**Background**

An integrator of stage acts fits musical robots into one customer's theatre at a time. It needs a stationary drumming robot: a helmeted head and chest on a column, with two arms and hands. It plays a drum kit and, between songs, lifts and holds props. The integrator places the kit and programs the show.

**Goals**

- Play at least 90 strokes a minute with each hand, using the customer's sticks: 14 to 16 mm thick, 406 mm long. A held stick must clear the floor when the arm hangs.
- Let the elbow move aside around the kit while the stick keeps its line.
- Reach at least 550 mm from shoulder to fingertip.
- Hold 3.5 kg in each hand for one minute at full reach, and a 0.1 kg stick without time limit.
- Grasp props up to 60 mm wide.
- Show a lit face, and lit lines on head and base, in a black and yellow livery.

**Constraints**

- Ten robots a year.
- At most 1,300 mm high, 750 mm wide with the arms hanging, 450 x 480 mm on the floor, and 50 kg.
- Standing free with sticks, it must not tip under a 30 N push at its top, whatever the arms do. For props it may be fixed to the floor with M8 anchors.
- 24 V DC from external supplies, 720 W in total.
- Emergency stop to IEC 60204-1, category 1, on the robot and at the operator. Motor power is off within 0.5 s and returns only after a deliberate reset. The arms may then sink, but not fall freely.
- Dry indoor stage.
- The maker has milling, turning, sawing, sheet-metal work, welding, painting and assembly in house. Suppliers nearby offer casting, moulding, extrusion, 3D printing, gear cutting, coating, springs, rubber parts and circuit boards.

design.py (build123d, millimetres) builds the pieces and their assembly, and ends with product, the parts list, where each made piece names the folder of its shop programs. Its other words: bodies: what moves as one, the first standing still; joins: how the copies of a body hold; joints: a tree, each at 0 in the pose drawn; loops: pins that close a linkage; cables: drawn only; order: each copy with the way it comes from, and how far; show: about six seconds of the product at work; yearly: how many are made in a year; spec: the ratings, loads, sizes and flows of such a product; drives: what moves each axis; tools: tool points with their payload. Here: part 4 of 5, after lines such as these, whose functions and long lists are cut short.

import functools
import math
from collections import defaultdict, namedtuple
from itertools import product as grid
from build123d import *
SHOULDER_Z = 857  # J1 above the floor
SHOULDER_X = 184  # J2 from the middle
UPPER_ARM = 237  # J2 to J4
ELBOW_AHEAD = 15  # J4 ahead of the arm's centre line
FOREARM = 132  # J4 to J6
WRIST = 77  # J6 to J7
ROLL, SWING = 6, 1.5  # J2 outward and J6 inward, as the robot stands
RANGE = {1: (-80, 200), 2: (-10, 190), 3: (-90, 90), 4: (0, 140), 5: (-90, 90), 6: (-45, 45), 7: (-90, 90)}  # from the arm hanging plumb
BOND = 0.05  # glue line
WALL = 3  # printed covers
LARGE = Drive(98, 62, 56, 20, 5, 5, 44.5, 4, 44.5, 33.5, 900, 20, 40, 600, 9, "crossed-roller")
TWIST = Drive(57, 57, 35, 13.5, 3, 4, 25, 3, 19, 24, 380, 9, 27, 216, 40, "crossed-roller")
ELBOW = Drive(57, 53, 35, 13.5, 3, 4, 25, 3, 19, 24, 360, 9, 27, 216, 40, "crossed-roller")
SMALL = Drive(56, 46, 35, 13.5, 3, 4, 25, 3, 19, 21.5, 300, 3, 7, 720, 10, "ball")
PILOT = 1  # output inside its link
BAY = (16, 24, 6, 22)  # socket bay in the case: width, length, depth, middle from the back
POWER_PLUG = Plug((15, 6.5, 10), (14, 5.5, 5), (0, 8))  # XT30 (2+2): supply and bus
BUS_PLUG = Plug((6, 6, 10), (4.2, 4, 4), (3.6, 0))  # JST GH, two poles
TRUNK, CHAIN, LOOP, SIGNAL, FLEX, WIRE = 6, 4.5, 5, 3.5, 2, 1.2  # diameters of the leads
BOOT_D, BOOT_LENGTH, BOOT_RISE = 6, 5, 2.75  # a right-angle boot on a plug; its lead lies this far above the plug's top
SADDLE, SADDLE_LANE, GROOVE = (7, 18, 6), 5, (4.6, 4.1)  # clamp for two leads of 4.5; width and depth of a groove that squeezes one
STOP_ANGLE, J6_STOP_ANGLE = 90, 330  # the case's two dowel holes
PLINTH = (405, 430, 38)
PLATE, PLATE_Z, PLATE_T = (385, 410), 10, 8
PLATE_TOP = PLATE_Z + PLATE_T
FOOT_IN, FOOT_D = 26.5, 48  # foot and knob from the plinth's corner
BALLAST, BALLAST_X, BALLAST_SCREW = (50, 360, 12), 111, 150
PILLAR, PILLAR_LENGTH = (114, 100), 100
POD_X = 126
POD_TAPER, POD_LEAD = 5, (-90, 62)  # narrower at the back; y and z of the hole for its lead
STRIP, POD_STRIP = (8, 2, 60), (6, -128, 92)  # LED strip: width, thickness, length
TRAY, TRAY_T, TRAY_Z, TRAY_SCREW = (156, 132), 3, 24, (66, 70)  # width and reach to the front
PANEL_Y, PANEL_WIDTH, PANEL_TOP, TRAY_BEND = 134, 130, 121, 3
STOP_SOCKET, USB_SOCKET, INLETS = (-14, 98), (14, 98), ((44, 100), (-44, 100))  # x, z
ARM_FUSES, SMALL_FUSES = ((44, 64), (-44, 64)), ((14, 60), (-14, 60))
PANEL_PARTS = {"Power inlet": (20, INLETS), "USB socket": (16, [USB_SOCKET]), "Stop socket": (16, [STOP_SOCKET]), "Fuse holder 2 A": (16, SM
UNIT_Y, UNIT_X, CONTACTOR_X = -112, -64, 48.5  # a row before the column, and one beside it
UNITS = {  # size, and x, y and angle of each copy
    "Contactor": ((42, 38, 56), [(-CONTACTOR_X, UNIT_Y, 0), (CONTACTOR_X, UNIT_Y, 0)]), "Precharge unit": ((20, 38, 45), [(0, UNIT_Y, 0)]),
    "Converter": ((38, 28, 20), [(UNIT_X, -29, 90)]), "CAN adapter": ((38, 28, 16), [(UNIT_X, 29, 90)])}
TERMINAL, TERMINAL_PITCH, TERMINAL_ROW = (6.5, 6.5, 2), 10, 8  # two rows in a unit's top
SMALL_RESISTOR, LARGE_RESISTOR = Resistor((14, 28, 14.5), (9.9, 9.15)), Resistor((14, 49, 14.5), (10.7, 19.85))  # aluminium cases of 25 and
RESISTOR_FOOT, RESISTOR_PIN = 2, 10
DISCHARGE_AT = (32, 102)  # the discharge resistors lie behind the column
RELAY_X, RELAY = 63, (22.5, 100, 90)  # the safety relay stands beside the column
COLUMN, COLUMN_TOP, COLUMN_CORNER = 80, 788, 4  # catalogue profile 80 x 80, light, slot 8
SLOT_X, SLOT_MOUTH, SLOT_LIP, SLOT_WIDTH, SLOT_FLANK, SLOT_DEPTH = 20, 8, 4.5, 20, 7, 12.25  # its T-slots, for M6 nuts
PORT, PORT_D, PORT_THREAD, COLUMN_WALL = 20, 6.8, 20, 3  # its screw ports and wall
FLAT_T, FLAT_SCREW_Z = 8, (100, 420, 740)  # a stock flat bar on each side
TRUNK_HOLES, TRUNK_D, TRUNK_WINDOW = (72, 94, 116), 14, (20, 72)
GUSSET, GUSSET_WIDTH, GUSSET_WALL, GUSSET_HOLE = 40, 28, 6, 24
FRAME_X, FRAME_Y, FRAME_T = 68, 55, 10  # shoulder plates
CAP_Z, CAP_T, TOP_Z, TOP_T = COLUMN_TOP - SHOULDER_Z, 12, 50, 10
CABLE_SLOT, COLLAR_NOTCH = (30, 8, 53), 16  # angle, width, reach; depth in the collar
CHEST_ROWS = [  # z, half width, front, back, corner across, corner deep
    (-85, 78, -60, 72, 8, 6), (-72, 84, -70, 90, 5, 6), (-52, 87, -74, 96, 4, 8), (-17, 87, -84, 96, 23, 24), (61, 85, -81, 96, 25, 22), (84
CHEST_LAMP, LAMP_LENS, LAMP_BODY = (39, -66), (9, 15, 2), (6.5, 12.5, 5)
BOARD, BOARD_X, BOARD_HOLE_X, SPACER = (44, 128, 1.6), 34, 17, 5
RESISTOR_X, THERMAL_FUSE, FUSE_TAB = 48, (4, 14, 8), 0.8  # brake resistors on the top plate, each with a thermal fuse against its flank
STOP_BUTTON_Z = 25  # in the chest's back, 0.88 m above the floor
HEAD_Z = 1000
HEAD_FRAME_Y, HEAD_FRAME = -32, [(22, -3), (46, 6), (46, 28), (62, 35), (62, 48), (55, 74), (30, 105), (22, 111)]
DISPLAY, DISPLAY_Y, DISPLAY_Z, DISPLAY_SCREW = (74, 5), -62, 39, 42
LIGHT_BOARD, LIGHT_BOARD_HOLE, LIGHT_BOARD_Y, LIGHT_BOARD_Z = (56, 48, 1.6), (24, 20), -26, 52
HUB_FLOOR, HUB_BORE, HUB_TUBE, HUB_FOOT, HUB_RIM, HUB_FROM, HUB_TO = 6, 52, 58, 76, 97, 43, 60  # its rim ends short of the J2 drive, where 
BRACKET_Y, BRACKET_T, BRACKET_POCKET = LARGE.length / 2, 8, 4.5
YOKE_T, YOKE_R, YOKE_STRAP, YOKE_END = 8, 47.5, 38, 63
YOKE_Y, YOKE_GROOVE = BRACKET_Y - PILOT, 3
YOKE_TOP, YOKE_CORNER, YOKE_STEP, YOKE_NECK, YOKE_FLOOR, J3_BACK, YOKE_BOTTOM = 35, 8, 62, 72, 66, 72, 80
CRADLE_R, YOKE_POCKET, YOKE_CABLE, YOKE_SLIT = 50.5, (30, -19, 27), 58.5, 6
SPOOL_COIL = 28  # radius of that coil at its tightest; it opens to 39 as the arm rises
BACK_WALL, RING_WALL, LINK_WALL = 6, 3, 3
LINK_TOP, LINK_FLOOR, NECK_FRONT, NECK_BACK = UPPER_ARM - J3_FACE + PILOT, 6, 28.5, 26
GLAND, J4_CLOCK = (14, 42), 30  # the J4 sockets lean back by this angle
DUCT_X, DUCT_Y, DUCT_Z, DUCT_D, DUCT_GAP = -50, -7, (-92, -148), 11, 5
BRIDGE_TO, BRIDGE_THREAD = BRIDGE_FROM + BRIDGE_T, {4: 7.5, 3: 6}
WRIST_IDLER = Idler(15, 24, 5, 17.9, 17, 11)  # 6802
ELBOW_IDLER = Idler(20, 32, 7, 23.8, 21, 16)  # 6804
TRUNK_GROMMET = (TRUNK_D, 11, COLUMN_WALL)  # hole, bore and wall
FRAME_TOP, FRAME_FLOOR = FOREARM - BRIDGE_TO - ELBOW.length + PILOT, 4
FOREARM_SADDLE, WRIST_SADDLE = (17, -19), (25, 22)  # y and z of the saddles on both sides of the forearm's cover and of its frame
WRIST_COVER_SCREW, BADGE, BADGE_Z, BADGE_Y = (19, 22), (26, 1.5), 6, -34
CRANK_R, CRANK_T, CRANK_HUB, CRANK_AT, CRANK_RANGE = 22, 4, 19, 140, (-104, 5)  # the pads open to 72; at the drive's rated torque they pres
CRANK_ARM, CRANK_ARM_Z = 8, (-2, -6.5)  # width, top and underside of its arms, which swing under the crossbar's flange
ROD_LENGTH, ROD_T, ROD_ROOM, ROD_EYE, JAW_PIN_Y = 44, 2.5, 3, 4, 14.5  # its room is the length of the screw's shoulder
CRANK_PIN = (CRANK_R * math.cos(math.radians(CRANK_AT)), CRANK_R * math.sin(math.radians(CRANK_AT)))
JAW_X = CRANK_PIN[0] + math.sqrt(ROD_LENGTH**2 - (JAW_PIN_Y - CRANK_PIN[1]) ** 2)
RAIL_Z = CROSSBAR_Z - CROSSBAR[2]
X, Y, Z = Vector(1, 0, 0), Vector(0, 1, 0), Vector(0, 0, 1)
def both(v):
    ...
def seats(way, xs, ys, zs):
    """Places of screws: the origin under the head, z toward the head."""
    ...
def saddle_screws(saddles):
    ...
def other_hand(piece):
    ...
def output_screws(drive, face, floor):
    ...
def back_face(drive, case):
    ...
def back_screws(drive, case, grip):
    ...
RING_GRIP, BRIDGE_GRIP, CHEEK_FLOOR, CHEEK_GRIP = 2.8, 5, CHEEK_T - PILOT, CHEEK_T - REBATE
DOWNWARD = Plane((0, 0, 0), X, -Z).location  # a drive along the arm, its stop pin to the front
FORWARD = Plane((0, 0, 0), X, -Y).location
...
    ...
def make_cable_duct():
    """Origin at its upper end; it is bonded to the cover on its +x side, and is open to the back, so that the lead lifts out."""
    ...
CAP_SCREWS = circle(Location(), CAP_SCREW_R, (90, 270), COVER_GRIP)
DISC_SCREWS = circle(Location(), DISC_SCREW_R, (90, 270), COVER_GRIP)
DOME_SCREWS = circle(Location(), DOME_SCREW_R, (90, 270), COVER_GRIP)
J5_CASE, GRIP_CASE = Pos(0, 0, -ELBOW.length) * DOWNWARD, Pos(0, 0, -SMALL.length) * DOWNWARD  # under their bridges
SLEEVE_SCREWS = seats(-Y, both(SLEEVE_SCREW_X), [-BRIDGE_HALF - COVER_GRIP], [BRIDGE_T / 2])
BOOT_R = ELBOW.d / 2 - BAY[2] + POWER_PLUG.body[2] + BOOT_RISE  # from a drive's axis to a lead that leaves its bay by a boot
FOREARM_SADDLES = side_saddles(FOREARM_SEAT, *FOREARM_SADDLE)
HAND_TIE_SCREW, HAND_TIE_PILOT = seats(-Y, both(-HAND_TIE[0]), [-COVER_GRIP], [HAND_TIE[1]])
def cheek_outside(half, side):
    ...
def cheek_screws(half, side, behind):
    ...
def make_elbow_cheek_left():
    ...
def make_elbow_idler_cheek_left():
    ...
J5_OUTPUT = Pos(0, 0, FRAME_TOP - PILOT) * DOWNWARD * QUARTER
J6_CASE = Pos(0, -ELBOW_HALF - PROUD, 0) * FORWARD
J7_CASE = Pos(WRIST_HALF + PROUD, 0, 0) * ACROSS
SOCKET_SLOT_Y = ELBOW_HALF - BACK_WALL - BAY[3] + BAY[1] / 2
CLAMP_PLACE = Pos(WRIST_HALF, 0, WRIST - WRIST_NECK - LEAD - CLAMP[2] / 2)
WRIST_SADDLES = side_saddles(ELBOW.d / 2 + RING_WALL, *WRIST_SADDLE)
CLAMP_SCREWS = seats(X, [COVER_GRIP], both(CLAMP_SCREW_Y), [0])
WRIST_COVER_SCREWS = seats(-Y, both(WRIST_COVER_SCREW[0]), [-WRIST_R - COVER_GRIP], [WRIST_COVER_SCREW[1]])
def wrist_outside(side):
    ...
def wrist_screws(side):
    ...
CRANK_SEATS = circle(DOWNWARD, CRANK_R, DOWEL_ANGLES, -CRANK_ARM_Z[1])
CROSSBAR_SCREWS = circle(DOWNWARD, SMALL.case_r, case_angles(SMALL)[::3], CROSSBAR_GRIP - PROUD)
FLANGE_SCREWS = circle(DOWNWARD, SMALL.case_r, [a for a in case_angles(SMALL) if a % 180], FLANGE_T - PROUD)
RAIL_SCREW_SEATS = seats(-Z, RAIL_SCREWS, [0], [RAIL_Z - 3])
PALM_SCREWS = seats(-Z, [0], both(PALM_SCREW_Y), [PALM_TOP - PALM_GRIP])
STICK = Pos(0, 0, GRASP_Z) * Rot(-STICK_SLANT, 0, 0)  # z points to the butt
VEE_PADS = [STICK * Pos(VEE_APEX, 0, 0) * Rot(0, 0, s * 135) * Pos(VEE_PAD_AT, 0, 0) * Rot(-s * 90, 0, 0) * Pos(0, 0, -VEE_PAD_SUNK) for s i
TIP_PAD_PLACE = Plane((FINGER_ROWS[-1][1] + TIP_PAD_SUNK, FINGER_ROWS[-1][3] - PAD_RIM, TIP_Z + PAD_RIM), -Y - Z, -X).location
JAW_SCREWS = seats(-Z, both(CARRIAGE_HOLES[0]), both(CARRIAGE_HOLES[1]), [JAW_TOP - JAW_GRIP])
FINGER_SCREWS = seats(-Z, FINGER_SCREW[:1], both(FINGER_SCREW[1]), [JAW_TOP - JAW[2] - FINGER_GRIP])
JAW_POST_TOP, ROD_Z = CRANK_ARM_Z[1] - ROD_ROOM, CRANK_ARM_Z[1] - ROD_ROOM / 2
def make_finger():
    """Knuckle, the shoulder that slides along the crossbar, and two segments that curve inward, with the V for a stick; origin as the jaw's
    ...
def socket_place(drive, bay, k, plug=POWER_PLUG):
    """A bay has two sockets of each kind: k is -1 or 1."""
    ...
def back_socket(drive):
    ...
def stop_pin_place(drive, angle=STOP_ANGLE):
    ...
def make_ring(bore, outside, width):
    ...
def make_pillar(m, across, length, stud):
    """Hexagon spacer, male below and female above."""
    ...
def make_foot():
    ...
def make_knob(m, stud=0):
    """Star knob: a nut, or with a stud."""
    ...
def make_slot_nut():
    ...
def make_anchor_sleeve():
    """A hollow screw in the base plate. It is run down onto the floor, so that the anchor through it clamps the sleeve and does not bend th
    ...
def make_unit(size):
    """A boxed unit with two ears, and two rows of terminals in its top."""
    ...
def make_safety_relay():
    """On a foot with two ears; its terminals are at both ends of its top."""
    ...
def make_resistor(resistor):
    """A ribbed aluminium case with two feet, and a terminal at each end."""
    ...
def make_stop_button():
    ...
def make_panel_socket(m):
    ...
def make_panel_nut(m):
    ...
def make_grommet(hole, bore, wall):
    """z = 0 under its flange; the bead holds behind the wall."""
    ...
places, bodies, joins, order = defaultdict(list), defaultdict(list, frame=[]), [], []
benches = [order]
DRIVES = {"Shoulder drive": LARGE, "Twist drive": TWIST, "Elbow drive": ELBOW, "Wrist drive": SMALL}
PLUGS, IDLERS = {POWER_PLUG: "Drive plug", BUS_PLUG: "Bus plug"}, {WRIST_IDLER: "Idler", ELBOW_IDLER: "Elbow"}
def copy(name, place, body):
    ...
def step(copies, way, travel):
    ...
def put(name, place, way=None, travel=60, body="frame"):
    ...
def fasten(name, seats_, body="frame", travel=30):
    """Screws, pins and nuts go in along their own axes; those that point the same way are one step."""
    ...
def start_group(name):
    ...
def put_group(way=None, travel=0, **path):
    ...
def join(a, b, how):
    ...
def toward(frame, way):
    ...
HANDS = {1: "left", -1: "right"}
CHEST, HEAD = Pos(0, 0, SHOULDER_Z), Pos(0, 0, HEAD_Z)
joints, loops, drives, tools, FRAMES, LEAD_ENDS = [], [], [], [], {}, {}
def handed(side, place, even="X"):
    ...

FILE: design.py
def put_drive(kind, case, output, on, moves, way=None, stop=STOP_ANGLE):
    """Both parts of a drive in one step, and the stop pin in its case."""
    parts = [copy(kind + " case", case, on), copy(kind + " output", output, moves)]
    step(parts, way or Plane(case).z_dir, 70)
    if stop:
        join(fasten("Stop pin", [case * stop_pin_place(DRIVES[kind], stop)], on, 20)[0], parts[0], "glue")  # retaining compound; the next link shuts it in
    return parts


def plug_in(parts, side, lead, bay=None, k=0, plug=POWER_PLUG, travel=14, then=(), turn=None, heel=Vector()):
    """Pushes the plug at one end of a lead into a drive: into a bay, or without one into its back. A boot, its heel so far off the plug's middle, may turn the lead."""
    name, _, number = parts[0].rpartition("-")
    drive, body = DRIVES[name.removesuffix(" case")], next(b for b, members in bodies.items() if parts[0] in members)
    place = places[name][int(number) - 1] * (back_socket(drive) if bay is None else socket_place(drive, bay, k, plug))
    top, way = place * Pos(0, 0, plug.body[2]), Plane(place).z_dir
    if turn:
        boot = Plane(top.position + heel, turn, way).location
        start_group(f"{HANDS[side]} {lead} plug")
        pushed = put(PLUGS[plug], place, body=body)
        join(put("Plug boot", boot, way, 10, body), pushed, "glue")
        put_group(way, travel)
        top = boot * Pos(BOOT_LENGTH, 0, BOOT_RISE) * Rot(0, 90, 0)
    else:
        pushed = put(PLUGS[plug], place, way, travel, body)
    if then:
        benches[-1][-1] = {"put": benches[-1][-1]["put"], "path": [way * travel, *then]}
    join(pushed, parts[0], "press")
    LEAD_ENDS[side, lead] = (body, top)


def build_base():
    put("Base plate", Pos(0, 0, PLATE_Z))
    column = put("Column", Pos(0, 0, PLATE_TOP), Z)
    fasten("Button screw M8x25", PORT_SCREWS)
    put("Sole plate", SOLE_PLACE, -Z)
    fasten("Countersunk screw M6x16", SOLE_SCREWS)
    for grommet in fasten("Trunk grommet", [Pos(0, 0, PLATE_TOP) * s for s in TRUNK_SEATS], travel=12):
        join(grommet, column, "press")
    step([copy("Foot", c * Pos(FOOT_IN, FOOT_IN, 0), "frame") for c in CORNERS], -Z, 50)
    fasten("Anchor sleeve", ANCHORS)
    flat_screws = [f * s for f in FLATS for s in FLAT_SCREWS]
    nuts = [g * GUSSET_SCREWS[1] * Pos(0, 0, -GUSSET_WALL - SLOT_LIP) for g in GUSSETS] + [s * Pos(0, 0, -FLAT_T - SLOT_LIP) for s in flat_screws]
    step([copy("Slot nut", nut, "frame") for nut in nuts], Z, COLUMN_TOP)
    for flat in FLATS:
        put("Column flat", flat, toward(flat, X), 30)
    fasten("Countersunk screw M6x16", flat_screws)
    step([copy("Gusset", g, "frame") for g in GUSSETS], Z, 60)
    fasten("Button screw M6x14", [g * s for s in GUSSET_SCREWS for g in GUSSETS], travel=14)
    step([copy("Ballast plate", Pos(s * BALLAST_X, 0, PLATE_TOP) * Rot(0, 0, 90 - 90 * s), "frame") for s in HANDS], Z, 30)
    fasten("Button screw M8x20", BALLAST_SCREWS)
    fasten("Pod pillar", PILLARS)
    for c in CORNERS:
        put("Corner block", c, Z)
    fasten("Cap screw M5x20", [c * CORNER_SCREW for c in CORNERS])
    fasten("Star nut", [c * Pos(FOOT_IN, FOOT_IN, PLINTH[2]) for c in CORNERS])
    for a in (0, 180):
        put("Deck", Rot(0, 0, a), Z, 120)
        put("Side rail", Rot(0, 0, a) * Pos(PLINTH[0] / 2, 0, 0), Z)
    fasten("Cap screw M4x20", DECK_SCREWS + RAIL_SEATS)
    step([copy("Tray spacer", Pos(s.position.X, s.position.Y, PLATE_TOP), "frame") for s in TRAY_SCREWS], Z, 30)
    start_group("electrics")
    put("Tray", Location())
    for name, spots in {**UNIT_PLACES, "Discharge resistor": DISCHARGERS}.items():
        step([copy(name, spot, "frame") for spot in spots], Z, 60)
    put("Safety relay", Pos(RELAY_X, 0, TRAY_Z + TRAY_T), Z)
    fasten("Button screw M3x6", UNIT_SCREWS + RELAY_SCREWS + DISCHARGE_SCREWS)
    for name, (m, spots) in PANEL_PARTS.items():
        for x, z in spots:
            seat = Plane((x, PANEL_Y, z), -X, Y).location
            put(name, seat, Y)
            put(f"Panel nut M{m}", seat * Pos(0, 0, -TRAY_T - 3), -Y, 40)
    put_group(Z, COLUMN_TOP)
    fasten("Cap screw M4x16", TRAY_SCREWS)
    put("Housing front", Location(), Z, 120)
    put("Housing back", Location(), Y, 120)
    fasten("Cap screw M4x35", HOUSING_SCREWS, travel=36)
    plate = name_plate_place()
    put("Name plate", plate, Plane(plate).z_dir)
    fasten("Tapping screw 2.9x9.5", [plate * s for s in NAME_SCREWS])
    for side, hand in HANDS.items():
        at = Pos(side * POD_X, 0, 0)
        start_group(f"{hand} pod")
        pod = put(f"Pod {hand}", at)
        join(put("LED strip", at * Pos(side * POD_STRIP[0], POD_STRIP[1] + 6 - STRIP[1] / 2, POD_STRIP[2]), -Y), pod, "glue")
        join(put(f"Light bar {hand}", at, -Y), pod, "glue")
        put_group(Z, 120)
        fasten("Star screw", [at * handed(side, POD_SEATS[0])], travel=40)
        fasten("Cap screw M5x25", [at * handed(side, POD_SEATS[1])], travel=40)


def build_chest():
    """Gives the two J1 drives."""
    put("Column cap", CHEST * Pos(0, 0, CAP_Z), Z)
    fasten("Button screw M8x25", seats(Z, both(PORT), both(PORT), [COLUMN_TOP + CAP_T]))
    j1, collars = {}, {}
    for side, hand in HANDS.items():
        here = lambda place, even="X": CHEST * handed(side, place, even)
        start_group(f"{hand} shoulder plate")
        plate = put("Shoulder plate", here(Pos(FRAME_X, 0, 0), "Y"))
        join(put("Slot liner", here(Plane((FRAME_X, 0, 0), Y, X).location * Rot(0, 0, CABLE_SLOT[0]), "Y"), X * side, 20), plate, "glue")
        j1[side] = put_drive("Shoulder drive", here(J1_CASE), here(J1_OUTPUT), "frame", f"{hand} shoulder", -X * side)
        collars[side] = put("Shoulder collar", CHEST * Rot(0, 0, 90 - 90 * side) * COLLAR * Rot(0, 0, (180 - 2 * CABLE_SLOT[0]) * (side < 0)), X * side)
        fasten("Cap screw M4x20", [here(s) for s in J1_SCREWS])
        plug_in(j1[side], side, "J1 in", 0, -1)
        plug_in(j1[side], side, "J1 out", 0, 1)
        plug_in(j1[side], side, "J1 bus in", 0, -side, BUS_PLUG)
        put_group(X * side, 80)
        fasten("Cap screw M5x16", [here(s) for s in FRAME_SCREWS[::2]])
    put("Top plate", CHEST * Pos(0, 0, TOP_Z), Z)
    fasten("Cap screw M5x16", [CHEST * handed(side, s) for side in HANDS for s in FRAME_SCREWS[1::2]])
    put("Neck post", CHEST * Pos(0, 0, TOP_Z + TOP_T), Z)
    fasten("Cap screw M4x12", [CHEST * s for s in NECK_SCREWS])
    step([copy("Brake resistor", CHEST * r, "frame") for r in RESISTORS], Z, 30)
    step([copy("Thermal fuse", CHEST * r * RESISTOR_SEATS[1], "frame") for r in RESISTORS], Z, 30)
    fasten("Button screw M3x8", [CHEST * r * s * Pos(0, 0, tab) for r in RESISTORS for s, tab in zip(RESISTOR_SEATS, (0, FUSE_TAB))])
    fasten("Board spacer", [CHEST * s for s in BOARD_SEATS])
    step([copy("Distribution board", CHEST * board_place(s), "frame") for s in HANDS], Y, 30)
    fasten("Button screw M3x5", [CHEST * s * Pos(0, 0, SPACER + BOARD[2]) for s in BOARD_SEATS])
    front = put("Chest front", CHEST, -Y, 100)
    for x in both(CHEST_LAMP[0]):
        join(put("Chest lamp", CHEST * Pos(x, RECESS_Y - BOND, CHEST_LAMP[1]) * FORWARD, -Y), front, "glue")
    start_group("back of the chest")
    put("Chest back", CHEST)
    put("Stop button", CHEST * STOP_BUTTON, Y)
    put("Panel nut M22", CHEST * STOP_BUTTON * Pos(0, 0, -WALL - 3), -Y, 40)
    put_group(Y, 120)
    fasten("Button screw M3x8", [CHEST * s for s in FRONT_SCREWS + REAR_SCREWS], travel=50)
    plate = CHEST * chest_plate_place()
    put("Chest plate", plate, Plane(plate).z_dir)
    fasten("Tapping screw 2.9x9.5", [plate * s for s in CHEST_PLATE_SCREWS])
    for side, hand in HANDS.items():
        put(f"Chest panel {hand}", CHEST, X * side)
        fasten("Button screw M3x8", [CHEST * handed(side, s) for s in PANEL_SCREWS])
        join(put("Collar block", CHEST * handed(side, Pos(FRAME_X + FRAME_T, 0, 0), "Y"), Z, 20), collars[side], "glue")
    return j1


def build_head():
    frame = put("Head frame", HEAD, Z)
    fasten("Cap screw M3x12", [CHEST * Pos(0, 0, TOP_Z + TOP_T) * s for s in NECK_TOP_SCREWS])
    for s in HEAD_STRIPS:
        join(put("LED strip", HEAD * s * Pos(0, -STRIP[1] / 2, 0), -Y), frame, "glue")
    put("Diffuser", HEAD, -Y)
    put("Display", HEAD * Pos(0, DISPLAY_Y, DISPLAY_Z) * FORWARD, -Y)
    put("Light board", HEAD * LIGHT_BOARD_PLACE, Y, 100)
    fasten("Tapping screw 2.9x9.5", [HEAD * s for s in DISPLAY_SEATS + LIGHT_BOARD_SEATS])
    start_group("face")
    shell = put("Helmet front", HEAD)
    for name in ("Visor", "Crown guide", *[f"{guide} guide {hand}" for guide in ("Brow", "Edge", "Cheek") for hand in HANDS.values()]):
        join(put(name, HEAD, -Y), shell, "glue")
    put("Chin guard", HEAD, -Y)
    fasten("Tapping screw 2.9x9.5", [HEAD * s for s in CHIN_SEATS])
    put_group(-Y, 120)
    fasten("Tapping screw 2.9x9.5", [HEAD * s for s in FACE_SEATS])
    put("Helmet back", HEAD, Y, 120)
    fasten("Tapping screw 2.9x9.5", [HEAD * s for s in NAPE_SEATS], travel=40)
    for side, hand in HANDS.items():
        ear = HEAD * handed(side, EAR_PLACE)
        put(f"Ear pod {hand}", ear, Plane(ear).z_dir)
        fasten("Tapping screw 2.9x16", [HEAD * handed(side, s) for s in EAR_SCREWS])

def build_arm(side, j1):
    hand = HANDS[side]
    link = [f"{hand} {n}" for n in ("shoulder", "yoke", "upper arm", "forearm", "wrist", "wrist frame", "hand", "crank")]
    shoulder = CHEST * Pos(side * SHOULDER_X, 0, 0)
    upper = shoulder * Rot(0, -side * ROLL, 0)
    elbow = upper * ELBOW_AT
    forearm = upper * Pos(0, 0, -UPPER_ARM - BRIDGE_TO)
    wrist = upper * Pos(0, 0, -UPPER_ARM - FOREARM)
    swung = wrist * Rot(0, side * SWING, 0)
    knuckle = swung * Pos(0, 0, -WRIST)
    palm = knuckle * Pos(0, 0, -BRIDGE_TO)
    gripper = palm * Pos(0, 0, -SMALL.length)
    FRAMES[side] = dict(link=link, shoulder=shoulder, upper=upper, elbow=elbow, forearm=forearm, wrist=wrist, swung=swung, knuckle=knuckle, palm=palm)
    own = lambda place, even="X": handed(side, place, even)
    each = lambda frame, seats_: [frame * own(s) for s in seats_]
    same = lambda frame, seats_: [frame * s for s in seats_]
    up, out, across = toward(upper, Z), toward(upper, X * side), toward(knuckle, X)
    down = toward(gripper, -Z)
    inner, outer = int(side > 0), int(side < 0)  # the bays of a drive that is not mirrored

    def put_axle(idler, back, frame_copy, body):
        axle = put(f"{IDLERS[idler]} axle", back, Plane(back).z_dir * (1 if idler is ELBOW_IDLER else -1), 70, body)
        join(axle, frame_copy, "press")
        return axle

    def put_bearing(idler, outside, axle, on, moves):
        rings = [copy(f"{IDLERS[idler]} bearing {ring} ring", outside * Pos(0, 0, -idler.width), body) for ring, body in (("inner", on), ("outer", moves))]
        step(rings, Plane(outside).z_dir, 15)
        join(rings[0], axle, "press")

    def put_cap(name, place, screws, body, screw="Button screw M3x8", way=None):
        put(name, place, way or Plane(place).z_dir, 30, body)
        fasten(screw, same(place, screws), body)

    def put_saddles(saddles, body, screw):
        for saddle in saddles:
            put("Lead saddle", saddle, Plane(saddle).z_dir, 15, body)
        fasten(screw, saddle_screws(saddles), body)

    # shoulder
    put("Shoulder hub", CHEST * own(J1_OUTPUT, "Y"), X * side, 70, link[0])
    fasten("Cap screw M5x16", each(CHEST, output_screws(LARGE, J1_OUTPUT, HUB_FLOOR)), link[0], 75)
    put("Shoulder bracket", shoulder * own(Location(), "Z"), Y, 30, link[0])
    fasten("Cap screw M6x20", each(shoulder, BRACKET_SCREWS), link[0])
    start_group(f"{hand} J2 drive")
    j2 = put_drive("Shoulder drive", shoulder * own(J2_CASE), upper * J2_OUTPUT, *link[0:2])
    plug_in(j2, side, "J2 in", 0, 1)
    put_group(path=[[0, -2, 0], [side * 70, 0, 0]])  # plugged on the slack of its lead, it comes in toward the hub
    fasten("Cap screw M4x16", same(shoulder, back_screws(LARGE, J2_CASE, BRACKET_T)), link[0])
    plug_in(j2, side, "J2 out", travel=20, turn=Z, heel=Z * -BOOT_LENGTH)
    put_cap("Back cap", shoulder * BACK_CAP_PLACE, BACK_CAP_SCREWS, link[0])
    start_group(f"{hand} yoke")
    put("Yoke base", upper, body=link[1])
    j3 = put_drive("Twist drive", upper * J3_CASE, elbow * J3_OUTPUT, *link[1:3])
    fasten("Cap screw M3x12", same(upper, back_screws(TWIST, J3_CASE, J3_BACK - YOKE_FLOOR)), link[1], 50)
    plug_in(j3, side, "J3 in", travel=50, turn=Y)
    plug_in(j3, side, "J3 out", outer, -1, turn=Y)
    put("Cable gland", upper * YOKE_GLAND, Y, 20, link[1])
    put("Gland nut", upper * YOKE_GLAND * Pos(0, 0, YOKE_POCKET[2] - YOKE_Y - 3), body=link[1])
    benches[-1][-1]["path"] = [Y * -6, up * 40]
    put("Shoulder cheek", upper, -Y, 30, link[1])
    fasten("Button screw M6x20", same(upper, YOKE_SCREWS), link[1])
    put_group(-Y, 90)
    fasten("Cap screw M5x16", same(upper, output_screws(LARGE, J2_OUTPUT, YOKE_T - PILOT)), link[1])
    put_cap(f"Shoulder cap {hand}", upper * YOKE_OUTSIDE, SHOULDER_CAP_SCREWS, link[1], "Button screw M3x12")

    # upper arm
    arm = put(f"Upper-arm link {hand}", elbow, -up, 30, link[2])
    fasten("Cap screw M3x12", same(elbow, output_screws(TWIST, J3_OUTPUT, LINK_FLOOR)), link[2], 16)
    axle = put_axle(ELBOW_IDLER, elbow * own(back_face(ELBOW, J4_CASE)), arm, link[2])
    j4 = put_drive("Elbow drive", elbow * own(J4_CASE), elbow * own(J4_OUTPUT), *link[2:4])
    fasten("Cap screw M3x8", each(elbow, back_screws(ELBOW, J4_CASE, RING_GRIP)), link[2])
    put("Cable gland", elbow * own(GLAND_PLACE), -out, 20, link[2])
    put("Gland nut", elbow * own(GLAND_PLACE) * Pos(0, 0, -LINK_WALL - 3), out, 60, link[2])
    for lead, k in (("out", -1), ("in", 1)):
        plug_in(j4, side, f"J4 {lead}", outer, k, travel=11, then=[up * 15, out * 50])
    put_cap("Elbow outlet", elbow, OUTLET_SCREWS, link[2], way=Y)
    put_saddles([elbow * OUTLET_SEAT], link[2], "Tapping screw 2.9x13")
    put("Elbow guard", elbow, -Y, 70, link[2])
    fasten("Button screw M3x8", same(elbow, GUARD_SCREWS), link[2])
    put("Arm cover back", upper, Y, 60, link[2])
    fasten("Button screw M3x8", same(upper, ARM_COVER_SCREWS), link[2])
    cover = put(f"Arm cover {hand}", upper, -Y, 60, link[2])
    fasten("Tapping screw 2.9x9.5", same(upper, ARM_COVER_TIES), link[2], 40)
    join(put("Cable duct" if side > 0 else "Cable duct right", upper * Pos(side * DUCT_X, DUCT_Y, DUCT_Z[0]), -out, 20, link[2]), cover, "glue")

    # forearm
    start_group(f"{hand} forearm")
    put("Elbow bridge", forearm, body=link[3])
    j5 = put_drive("Elbow drive", forearm * J5_CASE, wrist * J5_OUTPUT, *link[3:5])
    fasten("Cap screw M3x10", same(forearm, back_screws(ELBOW, J5_CASE, BRIDGE_GRIP)), link[3])
    put(f"Elbow cheek {hand}", elbow, out, 20, link[3])
    fasten("Button screw M4x12", each(elbow, cheek_screws(ELBOW_HALF, 1, ELBOW_AHEAD)), link[3])
    put_group(out, 80)
    fasten("Cap screw M3x12", each(elbow, output_screws(ELBOW, J4_OUTPUT, CHEEK_FLOOR)), link[3])
    put_bearing(ELBOW_IDLER, elbow * own(cheek_outside(ELBOW_HALF, -1)), axle, *link[2:4])
    put(f"Elbow idler cheek {hand}", elbow, -out, 20, link[3])
    fasten("Button screw M4x12", each(elbow, cheek_screws(ELBOW_HALF, -1, ELBOW_AHEAD)), link[3])
    plug_in(j5, side, "J5 in", inner, -1, turn=Y)
    for lead, bay in (("J5 out", inner), ("J5 bus out", outer)):
        plug_in(j5, side, lead, bay, 1, turn=2 * Y + up, heel=Y * -4)
    put_cap("Elbow cap", elbow * cheek_outside(ELBOW_HALF, side), CAP_SCREWS, link[3])
    put_cap("Elbow dome", elbow * cheek_outside(ELBOW_HALF, -side), DOME_SCREWS, link[3])
    for name, a, way in (("Forearm cover", 0, -Y), ("Forearm cover back", 180, Y)):
        put(name, forearm * Rot(0, 0, a), way, 50, link[3])
        fasten("Button screw M3x8", same(forearm * Rot(0, 0, a), SLEEVE_SCREWS), link[3])
    put_saddles(same(forearm, FOREARM_SADDLES), link[3], "Tapping screw 2.9x13")

    # wrist
    frame = put("Forearm frame", wrist, -up, 30, link[4])
    fasten("Button screw M3x10", same(wrist, output_screws(ELBOW, J5_OUTPUT, FRAME_FLOOR)), link[4], 80)
    axle = put_axle(WRIST_IDLER, wrist * back_face(ELBOW, J6_CASE), frame, link[4])
    j6 = put_drive("Elbow drive", wrist * J6_CASE, swung * J6_CASE, *link[4:6], stop=J6_STOP_ANGLE)
    fasten("Cap screw M3x8", same(wrist, back_screws(ELBOW, J6_CASE, RING_GRIP)), link[4])
    for lead, k in (("in", -1), ("out", 1)):
        for kind, bay in (("", inner), (" bus", outer)):
            plug_in(j6, side, f"J6{kind} {lead}", bay, -k, turn=up, heel=up * -4)
    put_saddles(same(wrist, WRIST_SADDLES), link[4], "Button screw M3x12")
    put("Wrist cheek", swung, -Y, 20, link[5])
    fasten("Cap screw M3x12", same(swung, output_screws(ELBOW, J6_CASE, CHEEK_FLOOR)), link[5])
    frame = put("Wrist frame", knuckle, down, 40, link[5])
    fasten("Button screw M4x10", same(swung, wrist_screws(1)), link[5])
    put_bearing(WRIST_IDLER, swung * wrist_outside(-1), axle, *link[4:6])
    put("Wrist idler cheek", swung, Y, 20, link[5])
    fasten("Button screw M4x10", same(swung, wrist_screws(-1)), link[5])
    put_cap("Wrist cap", swung * wrist_outside(1), DISC_SCREWS, link[5])
    put_cap("Elbow cap", swung * wrist_outside(-1) * QUARTER, CAP_SCREWS, link[5])
    axle = put_axle(WRIST_IDLER, knuckle * back_face(ELBOW, J7_CASE), frame, link[5])
    start_group(f"{hand} J7 drive")
    j7 = put_drive("Elbow drive", knuckle * J7_CASE, knuckle * J7_CASE, *link[5:7])
    for lead, k in (("in", -1), ("out", 1)):
        plug_in(j7, side, f"J7 {lead}", 0, k * side, turn=across * (k * side), heel=Y * (k * BUS_PLUG.apart[0]))
    for lead, k in (("in", -1), ("out", 1)):
        plug_in(j7, side, f"J7 bus {lead}", 0, -k, BUS_PLUG, turn=across * (-k * side), heel=across * (k * side))
    put_group(across, 70)
    fasten("Cap screw M3x8", same(knuckle, back_screws(ELBOW, J7_CASE, RING_GRIP)), link[5])
    for a in (0, 180):
        clamp = knuckle * Rot(0, 0, a) * CLAMP_PLACE
        put("Cable clamp", clamp, toward(clamp, X), 30, link[5])
        fasten("Button screw M3x8", same(clamp, CLAMP_SCREWS), link[5])
    cover = put("Wrist cover", knuckle, -Y, 40, link[5])
    fasten("Button screw M3x8", same(knuckle, WRIST_COVER_SCREWS), link[5])
    join(put("Badge", knuckle * Pos(0, BADGE_Y, BADGE_Z) * FORWARD, -Y, 10, link[5]), cover, "glue")

    # hand
    crank = gripper * Rot(0, 0, CRANK_AT)
    start_group(f"{hand} hand")
    put("Hand bridge", palm, body=link[6])
    j8 = put_drive("Wrist drive", palm * GRIP_CASE, crank * DOWNWARD, *link[6:8], stop=None)
    fasten("Cap screw M3x10", same(palm, back_screws(SMALL, GRIP_CASE, BRIDGE_GRIP)), link[6])
    put("Hand cheek", knuckle, across, 20, link[6])
    fasten("Button screw M4x12", same(knuckle, cheek_screws(WRIST_HALF, 1, 0)), link[6])
    put_group(across, 70)
    fasten("Cap screw M3x12", same(knuckle, output_screws(ELBOW, J7_CASE, CHEEK_FLOOR)), link[6])
    put_bearing(WRIST_IDLER, knuckle * cheek_outside(WRIST_HALF, -1), axle, *link[5:7])
    put("Hand idler cheek", knuckle, -across, 20, link[6])
    fasten("Button screw M4x12", same(knuckle, cheek_screws(WRIST_HALF, -1, 0)), link[6])
    plug_in(j8, side, "grip in", outer, -1)
    plug_in(j8, side, "grip bus in", inner, -1)
    for s in both(1):
        put_cap("Hand cap", knuckle * cheek_outside(WRIST_HALF, s), CAP_SCREWS, link[6])
    for a, way in ((0, -Y), (180, Y)):
        put("Hand cover", palm * Rot(0, 0, a), way, 50, link[6])
        fasten("Button screw M3x8", same(palm * Rot(0, 0, a), SLEEVE_SCREWS), link[6])
    fasten("Tapping screw 2.9x9.5", [palm * Rot(0, 0, a) * HAND_TIE_SCREW for a in (0, 180)], link[6], 40)

    # gripper
    put("Crank", crank, down, 20, link[7])
    fasten("Countersunk screw M3x10", same(crank, output_screws(SMALL, DOWNWARD, CRANK_T)), link[7])
    put("Crossbar", gripper, down, 30, link[6])
    benches[-1][-1]["turn"] = {"at": gripper.position, "axis": -down, "angle": CRANK_AT - 90}  # its gaps pass over the crank's arms
    fasten("Cap screw M3x16", same(gripper, CROSSBAR_SCREWS), link[6])
    fasten("Countersunk screw M3x10", same(gripper, FLANGE_SCREWS), link[6])
    fingers = {f"{hand} finger {k}": (f"{hand} rod {k}", gripper * Rot(0, 0, a)) for k, a in ((1, 0), (2, 180))}
    slant = math.degrees(math.atan2(JAW_PIN_Y - CRANK_PIN[1], JAW_X - CRANK_PIN[0]))
    for rod, frame in fingers.values():
        put("Rod", frame * Pos(*CRANK_PIN, ROD_Z - ROD_T / 2) * Rot(0, 0, slant), toward(frame, Y), 30, rod)
    fasten("Shoulder screw", same(crank, CRANK_SEATS), link[7])
    step([copy("Rail", gripper * Pos(0, 0, RAIL_Z), link[6]), *[copy("Carriage", f * Pos(JAW_X, 0, RAIL_Z), name) for name, (_, f) in fingers.items()]], down, 30)
    fasten("Cap screw M3x10", same(gripper, RAIL_SCREW_SEATS), link[6])
    put("Palm", gripper, down, 30, link[6])
    fasten("Cap screw M4x20", same(gripper, PALM_SCREWS), link[6])
    for (name, (rod, frame)), (piece, which) in zip(fingers.items(), (("Finger", 1), ("Opposite finger", -1))):
        jaw = frame * Pos(JAW_X, 0, 0)
        start_group(name + " jaw")
        post = put("Jaw", jaw, body=name)
        join(fasten("Jaw pin", [jaw * Pos(0, JAW_PIN_Y, JAW_POST_TOP - 8.5)], name, 15)[0], post, "press")
        put_group(down, 40)
        fasten("Cap screw M3x8", same(jaw, JAW_SCREWS), name)
        start_group(name)
        finger = put(piece, gripper * Pos(which * JAW_X, 0, 0), body=name)
        for pad, place in (("Finger pad", TIP_PAD_PLACE), *[("Stick pad", flank_) for flank_ in VEE_PADS]):
            place = gripper * handed(which, Pos(JAW_X, 0, 0) * place)
            join(put(pad, place, Plane(place).z_dir, 3, name), finger, "glue")
        put_group(down, 50)
        fasten("Button screw M4x10", same(jaw, FINGER_SCREWS), name, 20)
        joints.append({"name": name, "type": "slide", "on": link[6], "moves": name, "at": jaw.position, "axis": toward(frame, X), "range": JAW_RANGE})
        joints.append({"name": rod, "type": "hinge", "on": link[7], "moves": rod, "at": (frame * Pos(*CRANK_PIN, CRANK_ARM_Z[1])).position, "axis": -down})
        loops.append({"between": [rod, name], "at": (jaw * Pos(0, JAW_PIN_Y, ROD_Z)).position, "axis": -down})

    axes = [(j1, LARGE, shoulder, -X, 0), (j2, LARGE, shoulder, -Y * side, ROLL), (j3, TWIST, upper * J3_CASE, up * side, 0), (j4, ELBOW, elbow, -out * side, 0),
            (j5, ELBOW, forearm, up * side, 0), (j6, ELBOW, wrist, -Y * side, -SWING), (j7, ELBOW, knuckle, -across, 0), (j8, SMALL, gripper, -down, 0)]
    for k, (parts, drive, frame, axis, stands) in enumerate(axes):
        name = f"{hand} J{k + 1}" if k < 7 else f"{hand} grip"
        joints.append({"name": name, "type": "hinge", "on": link[k - 1] if k else "frame", "moves": link[k], "at": frame.position, "axis": axis,
                       "range": [v - stands for v in RANGE.get(k + 1, CRANK_RANGE)]})
        drives.append({"joint": name, "by": parts, "rated": drive.rated, "peak": drive.peak, "speed": drive.speed, "brake": False})
    joints[-12:] = joints[-8:] + joints[-12:-8]
    tools.append({"on": f"Crossbar-{len(places['Crossbar'])}", "at": (gripper * STICK).position, "payload_kg": PAYLOAD})  # between the pads of the two Vs


def jaw_travel(turn):
    angle = math.radians(CRANK_AT + turn)
    return CRANK_R * math.cos(angle) + math.sqrt(ROD_LENGTH**2 - (JAW_PIN_Y - CRANK_R * math.sin(angle)) ** 2) - JAW_X


JAW_RANGE = sorted(jaw_travel(turn) for turn in CRANK_RANGE)
# The rating is for one minute: held level it asks 36 Nm of J1 and J2, 18.5 of J4 and 10.6 of J6, between their rated and peak torque, and 6.7 of J7, under its rated 9.
# Without a pause an arm holds 0.85 kg at its full length; the controller watches the drives' thermistors, and sets a load down before one trips.
PAYLOAD = 3.5  # kg in the fingers
build_base()
for arm_side, first_drive in build_chest().items():
    build_arm(arm_side, first_drive)
build_head()


# ================================================================ harness
# Rails:  24 V, 15 A for each arm: external adapter, power inlet, 15 A fuse, a pole of the first contactor, precharge unit, a pole of the second contactor, trunk (14 AWG),
#         distribution board, then the chain of drives. The precharge resistor holds the inrush to 11 A; the discharge resistor, on the second contactor's rest contact, passes 35 A at most.
#         The controller shares 14 A among an arm's drives, by the supply current that each reports: peak torque is for low speed, and the show takes under 8 A.
#         From 27.6 V the chopper on each board turns the braking energy, up to 230 W, into its resistor on the top plate. If it stays on, the board's slow fuse of 3.15 A
#         or the thermal fuse on the resistor opens that branch.
#         24 V, 2 A fuse after the right arm's fuse: the safety relay, the converter, and through the relay's instant contacts the bus side of the CAN adapter.
#         24 V, 2 A fuse after the left arm's: the relay's two delayed contacts, each with the coil of one contactor.
#         5 V, 3 A: converter, then the two pod strips and the light board, which feeds the display, the three head strips and the two chest lamps.
#         Fuses and contactors lie in the plus core; the minus core runs beside it, unbroken, to the inlet.
#         A link (16 AWG) joins the minus poles of the two inlets, so that the drives of both arms and the bus side of the CAN adapter have one ground.
# Stop:   the button in the chest's back and the operator's remote one, at the stop socket, lie in series in both channels of the safety relay (IEC 60204-1, category 1).
#         Its instant contacts silence both buses. After 20 ms each drive brakes by itself, whatever the computer does, and the grippers stop pressing; no move is ordered.
#         An arm stands within 0.25 s. After 0.3 s both contactors drop, braked or not, and the discharge resistors load the rails: the motors damp the arms, which sink.
#         The contactors also drop if either supply or any panel fuse fails. Power comes back only with the reset button of the remote, and only if the mirror contacts
#         of both contactors, in series in the relay's feedback loop, show that no pole has welded.
# Bus:    USB socket, CAN adapter, one twisted pair to each distribution board, then J1, J2, J3, J4, J5, J6, J7 and the gripper; 120 ohm at the adapter and in the last drive.
# Drives: motor, both encoders and thermistor sit on the driver inside each case, and there are no holding brakes. One lead (16 AWG in ETFE, 18 A, and a pair) runs from
#         drive to drive as far as J5; from there supply and bus have a lead each, one on each side of the wrist. Each lead goes in and out with its plugs on.
cables = []


def cable(d, *runs, finish="black rubber"):
    """A lead through runs of (body, frame, points)."""
    points = [(body, (frame * Pos(*p)).position) for body, frame, run in runs for p in run]
    ways = [(b - a).normalized() for (_, a), (_, b) in zip(points, points[1:])]
    cables.append({"d": d, "finish": finish, "through": [[body, p, (a + b).normalized()] for (body, p), a, b in zip(points, ways[:1] + ways, ways + ways[-1:])]})


def bent(d, *runs, finish="black rubber"):
    """A lead round the corners of runs of (body, frame, points); each bend is as wide as its two legs allow."""
    owners, corners = zip(*[(body, (frame * Pos(*p)).position) for body, frame, run in runs for p in run])
    legs = [b - a for a, b in zip(corners, corners[1:])]
    ways = [leg.normalized() for leg in legs]
    angles = [0, *[math.radians(u.get_angle(v)) for u, v in zip(ways, ways[1:])], 0]
    radii = [leg.length / max(math.tan(a / 2) + math.tan(b / 2), 0.001) for leg, a, b in zip(legs, angles, angles[1:])]
    through = [[owners[0], corners[0], ways[0]]]
    for body, corner, u, v, angle, r in zip(owners[1:], corners[1:], ways, ways[1:], angles[1:], map(min, radii, radii[1:])):
        inward, count = (v - u * u.dot(v)) / max(math.sin(angle), 1e-6), math.ceil(math.degrees(angle) / 45 + 0.01)
        for a in [angle * k / count for k in range(count + 1)]:
            point = corner + (u * (math.sin(a) - math.tan(angle / 2)) + inward * (1 - math.cos(a))) * r
            if min((point - through[-1][1]).length, (point - corners[-1]).length) > 2:
                through.append([body, point, u * math.cos(a) + inward * math.sin(a)])
    cables.append({"d": d, "finish": finish, "through": [*through, [owners[-1], corners[-1], ways[-1]]]})


def laid(d, *corners, frame=Location(), finish="black rubber"):
    bent(d, ("frame", frame, corners), finish=finish)


def fixed(d, *points, frame=Location(), finish="black rubber"):
    cable(d, ("frame", frame, points), finish=finish)


def twin(*points, frame=Location(), apart=X):
    """A red and a black wire side by side."""
    for side, finish in ((1, "red rubber"), (-1, "black rubber")):
        fixed(WIRE, *points, frame=frame * Pos(*apart * (side * WIRE / 2)), finish=finish)


def coil(r, start, end, low, high):
    """Points of a helix about z, from one angle to another."""
    count = round(abs(end - start) / 45)
    return [(r * math.cos(a := math.radians(start + (end - start) * k / count)), r * math.sin(a), low + (high - low) * k / count) for k in range(count + 1)]


def board_plug(side, name, height):
    """A lead's way from a socket of the board, in an arch, to the gap between the boards; from J1."""
    _, y, z = (board_place(side) * Pos(*BOARD_PLUGS[name], height)).position
    return [(side * x, y + rise, z) for x, rise in ((BOARD_X, 0), (BOARD_X - 1.5, 6.5), (22, 12), (10, 7), (6, -6))]


def terminal(name, column, row, to, which=0):
    """Two corners of a lead: in a terminal of a unit on the tray, and straight above it at a height."""
    size = UNITS[name][0]
    x, y, z = (UNIT_PLACES[name][which] * Pos(TERMINAL_PITCH * (column + 0.5 - round(size[0] / TERMINAL_PITCH) / 2), row * TERMINAL_ROW, size[2] - TERMINAL[2])).position
    return [(x, y, z), (x, y, to)]


def wire_base():
    back, face, red = PANEL_Y - 18, -COLUMN / 2, "red rubber"
    rear, fore = [[(RELAY_X + x, s * RELAY[1] / 2, TRAY_Z + TRAY_T + RELAY[2] - 8) for x in (-7.5, -2.5, 2.5, 7.5)] for s in (1, -1)]
    mains, small = [[(x, PANEL_Y - 36, z) for x, z in fuses] for fuses in (ARM_FUSES, SMALL_FUSES)]
    raised = lambda points: [(x, y, z + SHOULDER_Z) for x, y, z in points]
    along = lambda point, by: [point, (point[0], point[1] + by, point[2])]
    for side, (x, top), main, (x_small, _, z) in zip(HANDS, INLETS, mains, small):
        fixed(SIGNAL, (x, back, top), (x, 104, top - 3), (x, 98, main[2] + 23), (x, 101, main[2] + 12), (x, 107, main[2] + 6.5), finish=red)
        fixed(FLEX, main, (x - 8 * side, 94, z + 2), (x - 14 * side, 102, z), (x_small + 6.5 * side, 107, z), finish=red)
    left, right = [along((x - 4, back, top + 3), -10) for x, top in INLETS]
    laid(FLEX, *left, *right[::-1])  # the link between the minus poles

    # For each arm, in a row of terminals of its own: fuse, first contactor, precharge unit, second contactor, discharge resistor
    feeds = [[*along(mains[0], -22), (-58, 68, 88), (-58, 0, 96), (-56, -70, 102)], [*along(mains[1], -14), (-68, 62, 80), (-68, -70, 112)]]
    drains = [[(79, -92, 70), (79, -60, 40), (79, DISCHARGE_AT[1], 34)], [(81, -96, 64), (81, -60, 44), (81, 83, 44), (2, 83, 38), (2, DISCHARGE_AT[1], 34)]]
    for row, feed, drain, resistor, (x, top) in zip((1, -1), feeds, drains, DISCHARGERS[::-1], INLETS):
        laid(TRUNK, *feed, *terminal("Contactor", (1 + row) // 2, row, feed[-1][2])[::-1], finish=red)
        laid(SIGNAL, *terminal("Contactor", 3, row, 96), *terminal("Precharge unit", 0, row, 96)[::-1], finish=red)
        laid(SIGNAL, *terminal("Precharge unit", 1, row, 96), *terminal("Contactor", 0, row, 96, 1)[::-1], finish=red)
        plus, minus = [tuple((resistor * Pos(0, y, SMALL_RESISTOR.body[2] / 2)).position) for y in both(SMALL_RESISTOR.body[1] / 2 + RESISTOR_PIN)]
        laid(FLEX, *terminal("Contactor", 3, row, 92, 1), (78, UNIT_Y + row * TERMINAL_ROW, 92), *drain, plus, finish=red)
        laid(FLEX, minus, (minus[0] - 7, *minus[1:]), (minus[0] - 7, 104, 79), (x - 4, 104, top), (x - 4, back, top))

    # Safety relay: its supplies, the remote, coil and mirror contact of each contactor, the bus side of the CAN adapter, and the stop button
    fixed(FLEX, small[0], (16, 88, 66), (32, 76, 96), (50, 62, 108), rear[0])
    fixed(FLEX, small[1], (-10, 86, 72), (20, 72, 96), (52, 66, 102), rear[1])
    fixed(SIGNAL, (STOP_SOCKET[0], back, STOP_SOCKET[1]), (-12, 102, 100), (10, 84, 110), (52, 72, 114), (64, 60, 110), rear[2])
    laid(SIGNAL, *along(fore[2], -30), *terminal("Contactor", 2, 1, 109, 1)[::-1])
    laid(SIGNAL, *along(fore[3], -16), (60, -84, 126), (-20, -90, 126), *terminal("Contactor", 2, 1, 112)[::-1])
    laid(FLEX, *along(rear[3], 26), (40, 76, 124), (-36, 56, 100), (-50, 48, 70), *terminal("CAN adapter", 3, -1, 56)[::-1])
    z = TRUNK_HOLES[2]
    fixed(SIGNAL, fore[0], (50, -60, 113), (24, -64, z), (7, -55, z), (3, face - 2, z), (2, face + 12, z + 6), (0, -6, z + 60), (0, 28, 340),
          *raised([(0, 30, -100), (0, 31, -55), (0, 32, -10), (0, 36, 14), (0, 45, STOP_BUTTON_Z - 1), (0, CHEST_ROWS[3][3] - 40, STOP_BUTTON_Z)]))

    laid(FLEX, *along(small[1], -12), (-79, 80, 58), (-79, 10, 58), *terminal("Converter", 3, 1, 58)[::-1])
    laid(SIGNAL, *along((USB_SOCKET[0], back, USB_SOCKET[1]), -20), (-30, 60, 100), (-72, 60, 64), *terminal("CAN adapter", 2, 1, 64)[::-1])
    for side, level_, row in ((1, 1, 1), (-1, 2, -1)):
        z, arch = TRUNK_HOLES[level_], board_plug(side, "supply in", 12)
        laid(TRUNK, *terminal("Contactor", 1, row, z + 8, 1), *[(-2, y, z) for y in (-74, face, face + 24)], (side * 5, -10, z + 50), (side * 6, 18, 300),
             *raised([(side * 6, 18, -100), (side * 6, 18, -60), (side * 6, 18, -42), (side * 6, 50, arch[0][2]), (side * 6, arch[2][1] + 2, arch[0][2]), (side * BOARD_X, arch[2][1] + 2, arch[0][2]), arch[0]]), finish=red)
        z, arch = TRUNK_HOLES[0] + 2 * side, board_plug(side, "bus in", 8)
        laid(SIGNAL, *terminal("CAN adapter", (1 + side) // 2, -1, z - 6), (-56, -68 + 4 * side, z), (2, -68 + 4 * side, z), (2, face + 16, z), (side * 12, -14, z + 50), (side * 8, -18, 220), (side * 7, -18, 420), (side * 5, 6, 640),
             *raised([(side * 5, 6, -100), (side * 5, 6, -50), (side * 5, 12, arch[0][2]), (side * 5, arch[2][1] + 2, arch[0][2]), (side * BOARD_X, arch[2][1] + 2, arch[0][2]), arch[0]]))
        start, above = terminal("Converter", 0, -side, 54)
        twin(start, above, (above[0], -54, 61), (above[0], -76, POD_LEAD[1]), *[(x, -87, POD_LEAD[1]) for x in (-42, 0, 60) * (side > 0)], (side * 82, *POD_LEAD), (side * 98, *POD_LEAD),
             (side * 116, -89, 58), (side * 127, -100, 53), (side * 131, -116, 52), (side * (POD_X + POD_STRIP[0]), POD_STRIP[1] + 4.5, POD_STRIP[2] - STRIP[2] / 2), apart=Vector(side, -1).normalized())

        # The brake resistor and its thermal fuse, in series
        x, y, z = (board_place(side) * Pos(*BOARD_PLUGS["resistor"], 10)).position
        at = CHEST * RESISTORS[side > 0]
        pin, end, aside = RESISTOR_FOOT + 5, LARGE_RESISTOR.body[1] / 2 + RESISTOR_PIN, LARGE_RESISTOR.body[0] / 2 + THERMAL_FUSE[0] / 2
        climb = lambda u: [(x + u, y, z), (x + u, y + 10, z), (x + u + 9 * side, y + 10, z + 8), (x + u + 9 * side, y + 10, TOP_Z + TOP_T + 9)]
        bent(FLEX, ("frame", CHEST, climb(-2)), ("frame", at, [(-3, end + 14, pin), (0, end, pin)]), finish=red)
        bent(FLEX, ("frame", CHEST, climb(2)), ("frame", at, [(aside, end + 6, 9), (aside, LARGE_RESISTOR.screw[1] - 5, 8)]))
        laid(FLEX, (aside, LARGE_RESISTOR.screw[1] - 5 - THERMAL_FUSE[1], pin), (aside + 4, -16, pin), (aside + 4, -end - 7, pin), (0, -end - 7, pin), (0, -end, pin), frame=at)
    z = TRUNK_HOLES[0]
    laid(SIGNAL, *terminal("Converter", 1, -1, z - 10), (-56, -58, z - 8), (-2, -58, z), (-2, 4, z), (-22, 2, z + 70), (-18, 11, 240), (-18, 11, 420), (-18, -8, 660), (0, -10, COLUMN_TOP - 30), (0, 0, SHOULDER_Z + 40),
         (0, 0, HEAD_Z + 35), (0, LIGHT_BOARD_Y + 8, HEAD_Z + 35))

def wire_head():
    y, behind = HEAD_FRAME_Y, LIGHT_BOARD_Y + 8
    fixed(SIGNAL, (14, behind, 35), (12, -10, 27), (6, -16, 16), (3, y - 2, 14), (0, -50, 18), (0, DISPLAY_Y, 22), frame=HEAD)
    for s in both(1):
        twin((-14, behind, 35), (-12 + s, -10, 26), (-4 + 2 * s, -16, 14), (4 * s, y - 2, 12), (14 * s, y - 12, 10), (26 * s, y - 10, 7), (31 * s, y - WALL - 2, 10), frame=HEAD)
        twin((-14, behind, HEAD_Z + 35), (-10, -4, HEAD_Z + 26), (4 * s, -5, HEAD_Z), (4 * s, -5, SHOULDER_Z + 46), (4 * s, -20, SHOULDER_Z + 10), (5 * s, -46, SHOULDER_Z - 36),
              (20 * s, -55, SHOULDER_Z - 48), (34 * s, -58.5, SHOULDER_Z - 55), (CHEST_LAMP[0] * s, RECESS_Y + 5.5, SHOULDER_Z + CHEST_LAMP[1] + 3))
    twin((-14, behind, 35), (-9, -11, 28), (-3, -18, 19), (-2, y - 2, 18), (-2, y - 12, 30), (-2, y - 12, 72), (0, y - WALL - 2, 87), frame=HEAD)


def wire_arm(side):
    frames, link = FRAMES[side], FRAMES[side]["link"]
    run = lambda body, frame, *points: (link[body] if body >= 0 else "frame", frames.get(frame, CHEST), [(side * x, y, z) for x, y, z in points])
    end = lambda lead, along=0: (*LEAD_ENDS[side, lead], [(along, 0, 0)])
    cable(CHAIN, ("frame", CHEST, board_plug(side, "supply out", 12)), run(-1, "chest", (8, 55, -36), (16, 45, -36), (22, 38, -41)), end("J1 in", -4 * side))
    cable(FLEX, ("frame", CHEST, board_plug(side, "bus out", 8)), run(-1, "chest", (12, 54, -16), (26, 48, -28), (32, 39, -39)), end("J1 bus in"))
    turns = [(x, y, z) for y, z, x in coil(40, -15, -870, 88, 106)]
    cable(CHAIN, end("J1 out", -4 * side), run(-1, "chest", (43, 39, -40), (53, 46, -29), (61, 52, -9), (61, 51.5, 10), (63, 47, 24), (70, 45.3, 26.2), (78, 42.2, 24.4), (85, 40, 21.5), (88.5, 39, 11), *turns[:-1]),
          run(0, "shoulder", *[(x - SHOULDER_X, y, z) for x, y, z in (turns[-1], (104, -29, 2), (105, -16, 8), (113, -5, 5), (123, 0, 1))]), end("J2 in"))
    # Across J2: clamped under the spool's foot, two turns round the spool, and a gland in the yoke.
    foot = BRACKET_Y + BRACKET_T + CHAIN / 2
    turns = [(x, y, z) for x, z, y in coil(SPOOL_COIL / math.cos(math.pi / 8), -22.5, -697.5, foot, foot + 16)]
    bent(CHAIN, end("J2 out"), run(0, "shoulder", *[(x, foot, SPOOL_COIL / 2) for x in (0, SPOOL_COIL)], (SPOOL_COIL, foot, 0), *turns[:8]),
         run(1, "upper", *turns[8:], (SPOOL_COIL, foot + 17, -22), *[(0, y, -YOKE_CABLE) for y in (foot + 17, YOKE_Y + 14, YOKE_Y - 11)], (0, 10, -60.5)), end("J3 in"))
    turns = coil(36, 45, 855, -90, -103)
    cable(LOOP, end("J3 out"), run(1, "upper", (33, 14, -87.5), *turns[:-1]),
          run(2, "upper", turns[-1], (-38, 9, -105.5), (-40.5, -5, -110), (-47, DUCT_Y, -118), (DUCT_X, DUCT_Y, -131), (DUCT_X, DUCT_Y, DUCT_Z[1]), (-56, -5, -166), (-57, -3, -182), (-47, -1, -194)),
          run(2, "elbow", (-38, *GLAND), (-22, *GLAND), (-8, 14.5, 41.5), (3, 16, 36)), end("J4 in"))

    # From J4 on, each joint has a loop that only bends, at three diameters or more over the whole range, between a grip on each link.
    grip = SADDLE[0] / 2 - 0.5
    groove = lambda x, at, lane: [(x, at[0] + y, at[1] + lane * SADDLE_LANE) for y in both(grip)]
    outlet = [tuple((OUTLET_SEAT * Pos(x, SADDLE_LANE, CHAIN / 2)).position) for x in (-10, -grip, grip, 42)]
    bent(CHAIN, end("J4 out"), (*LEAD_ENDS[side, "J4 out"], [(0, 0, 8.5)]), run(2, "elbow", *outlet), run(3, "elbow", (-12, 122, -28), (-33, 120, -84)),
         run(3, "forearm", (-BOOT_R, 36, FOREARM_SADDLE[1] + SADDLE_LANE), *groove(-BOOT_R, FOREARM_SADDLE, 1)[::-1]), end("J5 in"))  # 220 between its saddles
    lane, way, socket = ELBOW.d / 2 + RING_WALL + CHAIN / 2, BUS_PLUG.apart[0], SOCKET_SLOT_Y - BAY[1] / 2
    for s, (bus, other), twist, swing, bend in WRIST_LOOPS:
        behind, low, high = groove(s * BOOT_R, FOREARM_SADDLE, -1), *[groove(s * lane, WRIST_SADDLE, k) for k in both(1)]
        along = lambda point, y: (point[0], y, point[2])
        bent(CHAIN, end(f"J5{bus} out"), run(3, "forearm", along(behind[0], 8), *behind, along(behind[0], twist[0]), twist[1]),
             run(4, "wrist", *twist[2:-1], along(high[0], twist[-1]), *high[::-1], along(high[0], socket - POWER_PLUG.apart[1])), end(f"J6{bus} in"))
        bent(CHAIN, end(f"J6{bus} out"), run(4, "wrist", along(low[0], socket + POWER_PLUG.apart[1]), *low, along(low[0], swing[0]), swing[1]), run(5, "swung", *swing[2:-1]),
             run(5, "knuckle", *[(s * x, -way, BOOT_R) for x in (swing[-1], WRIST_HALF)]), end(f"J7{bus} in"))
        bent(LOOP, end(f"J7{other} out"), run(5, "knuckle", *[(s * x, way, BOOT_R) for x in (WRIST_HALF, bend[0])], bend[1]), run(6, "knuckle", *bend[2:-1]),
             (*LEAD_ENDS[side, f"grip{other} in"], [(0, 0, x) for x in (bend[-1], 5, 0)]))


# Side; its lead as far as J7, and after it; and the loops across J5, J6 and J7, which are 140, 138 and 185 or 220 long. Each has the place of its first corner
# along the groove that it leaves, its free corners
WRIST_LOOPS = [
    (-1, ("", " bus"), [38, (-30, 76, -47), (-37, 77, 13), (-39, 56, 6), 34], [40, (-37, 58, -2), (-52, 57, -24), (-52, 4, -46), 38],
     [53, (-44, 34, 29), (-27, 32, -17), (-22, 30, -35), (-70, 50, -42), (-73, 12, -77), 17]),
    (1, (" bus", ""), [26, (56, 73, -66), (45, 62, -8), (44, 42, 7), 42], [62, (45, 64, -19), (39, 27, -25), (39, 17, -28), 47],
     [49, (47, 27, 29), (30, 45, -14), (35, 39, -40), (61, 29, -42), (61, 5, -70), 9])]


wire_base()
wire_head()
for arm_side in HANDS:
    wire_arm(arm_side)


# ================================================================ the other hand
def make_upper_arm_link_right():
    return other_hand(make_upper_arm_link_left())


def make_elbow_cheek_right():
    return other_hand(make_elbow_cheek_left())


def make_elbow_idler_cheek_right():
    return other_hand(make_elbow_idler_cheek_left())


def make_pod_right():
    return other_hand(make_pod_left())


def make_ear_pod_right():
    return other_hand(make_ear_pod_left())


def make_shoulder_cap_right():
    return other_hand(make_shoulder_cap_left())


def make_chest_panel_right():
    return other_hand(make_chest_panel_left())


def make_arm_cover_right():
    return other_hand(make_arm_cover_left())


def make_cable_duct_right():
    return other_hand(make_cable_duct())


def make_opposite_finger():
    return other_hand(make_finger())


def make_light_bar_right():
    return other_hand(make_light_bar_left())


def make_brow_guide_right():
    return other_hand(make_brow_guide_left())


def make_edge_guide_right():
    return other_hand(make_edge_guide_left())


def make_cheek_guide_right():
    return other_hand(make_cheek_guide_left())


def copies(name, piece):
    return [place * piece for place in places[name]]


if __name__ == "__main__":
    assembly = Compound(children=[
        *copies("Base plate", make_base_plate()),  # Base plate
        *copies("Column", make_column()),  # Column
        *copies("Trunk grommet", make_grommet(*TRUNK_GROMMET)),  # Trunk grommet
        *copies("Foot", make_foot()),  # Foot
        *copies("Anchor sleeve", make_anchor_sleeve()),  # Anchor sleeve
        *copies("Slot nut", make_slot_nut()),  # Slot nut
        *copies("Column flat", make_column_flat()),  # Column flat
        *copies("Gusset", make_gusset()),  # Gusset
        *copies("Ballast plate", make_ballast_plate()),  # Ballast plate
        *copies("Sole plate", make_sole_plate()),  # Sole plate
        *copies("Pod pillar", make_pillar(5, 8, PILLAR_LENGTH, 7)),  # Pod pillar
        *copies("Corner block", make_corner_block()),  # Corner block
        *copies("Star nut", make_knob(8)),  # Star nut
        *copies("Deck", make_deck()),  # Deck
        *copies("Side rail", make_side_rail()),  # Side rail
        *copies("Tray spacer", make_ring(4.3, 8, TRAY_Z - PLATE_TOP)),  # Tray spacer
        *copies("Tray", make_tray()),  # Tray
        *copies("Contactor", make_unit(UNITS["Contactor"][0])),  # Contactor
        *copies("Precharge unit", make_unit(UNITS["Precharge unit"][0])),  # Precharge unit
        *copies("Discharge resistor", make_resistor(SMALL_RESISTOR)),  # Discharge resistor
        *copies("Converter", make_unit(UNITS["Converter"][0])),  # Converter
        *copies("CAN adapter", make_unit(UNITS["CAN adapter"][0])),  # CAN adapter
        *copies("Safety relay", make_safety_relay()),  # Safety relay
        *copies("Stop button", make_stop_button()),  # Stop button
        *copies("Panel nut M22", make_panel_nut(22)),  # Panel nut M22
        *copies("Power inlet", make_panel_socket(20)),  # Power inlet
        *copies("Panel nut M20", make_panel_nut(20)),  # Panel nut M20
        *copies("USB socket", make_panel_socket(16)),  # USB socket
        *copies("Stop socket", make_panel_socket(16)),  # Stop socket
        *copies("Panel nut M16", make_panel_nut(16)),  # Panel nut M16
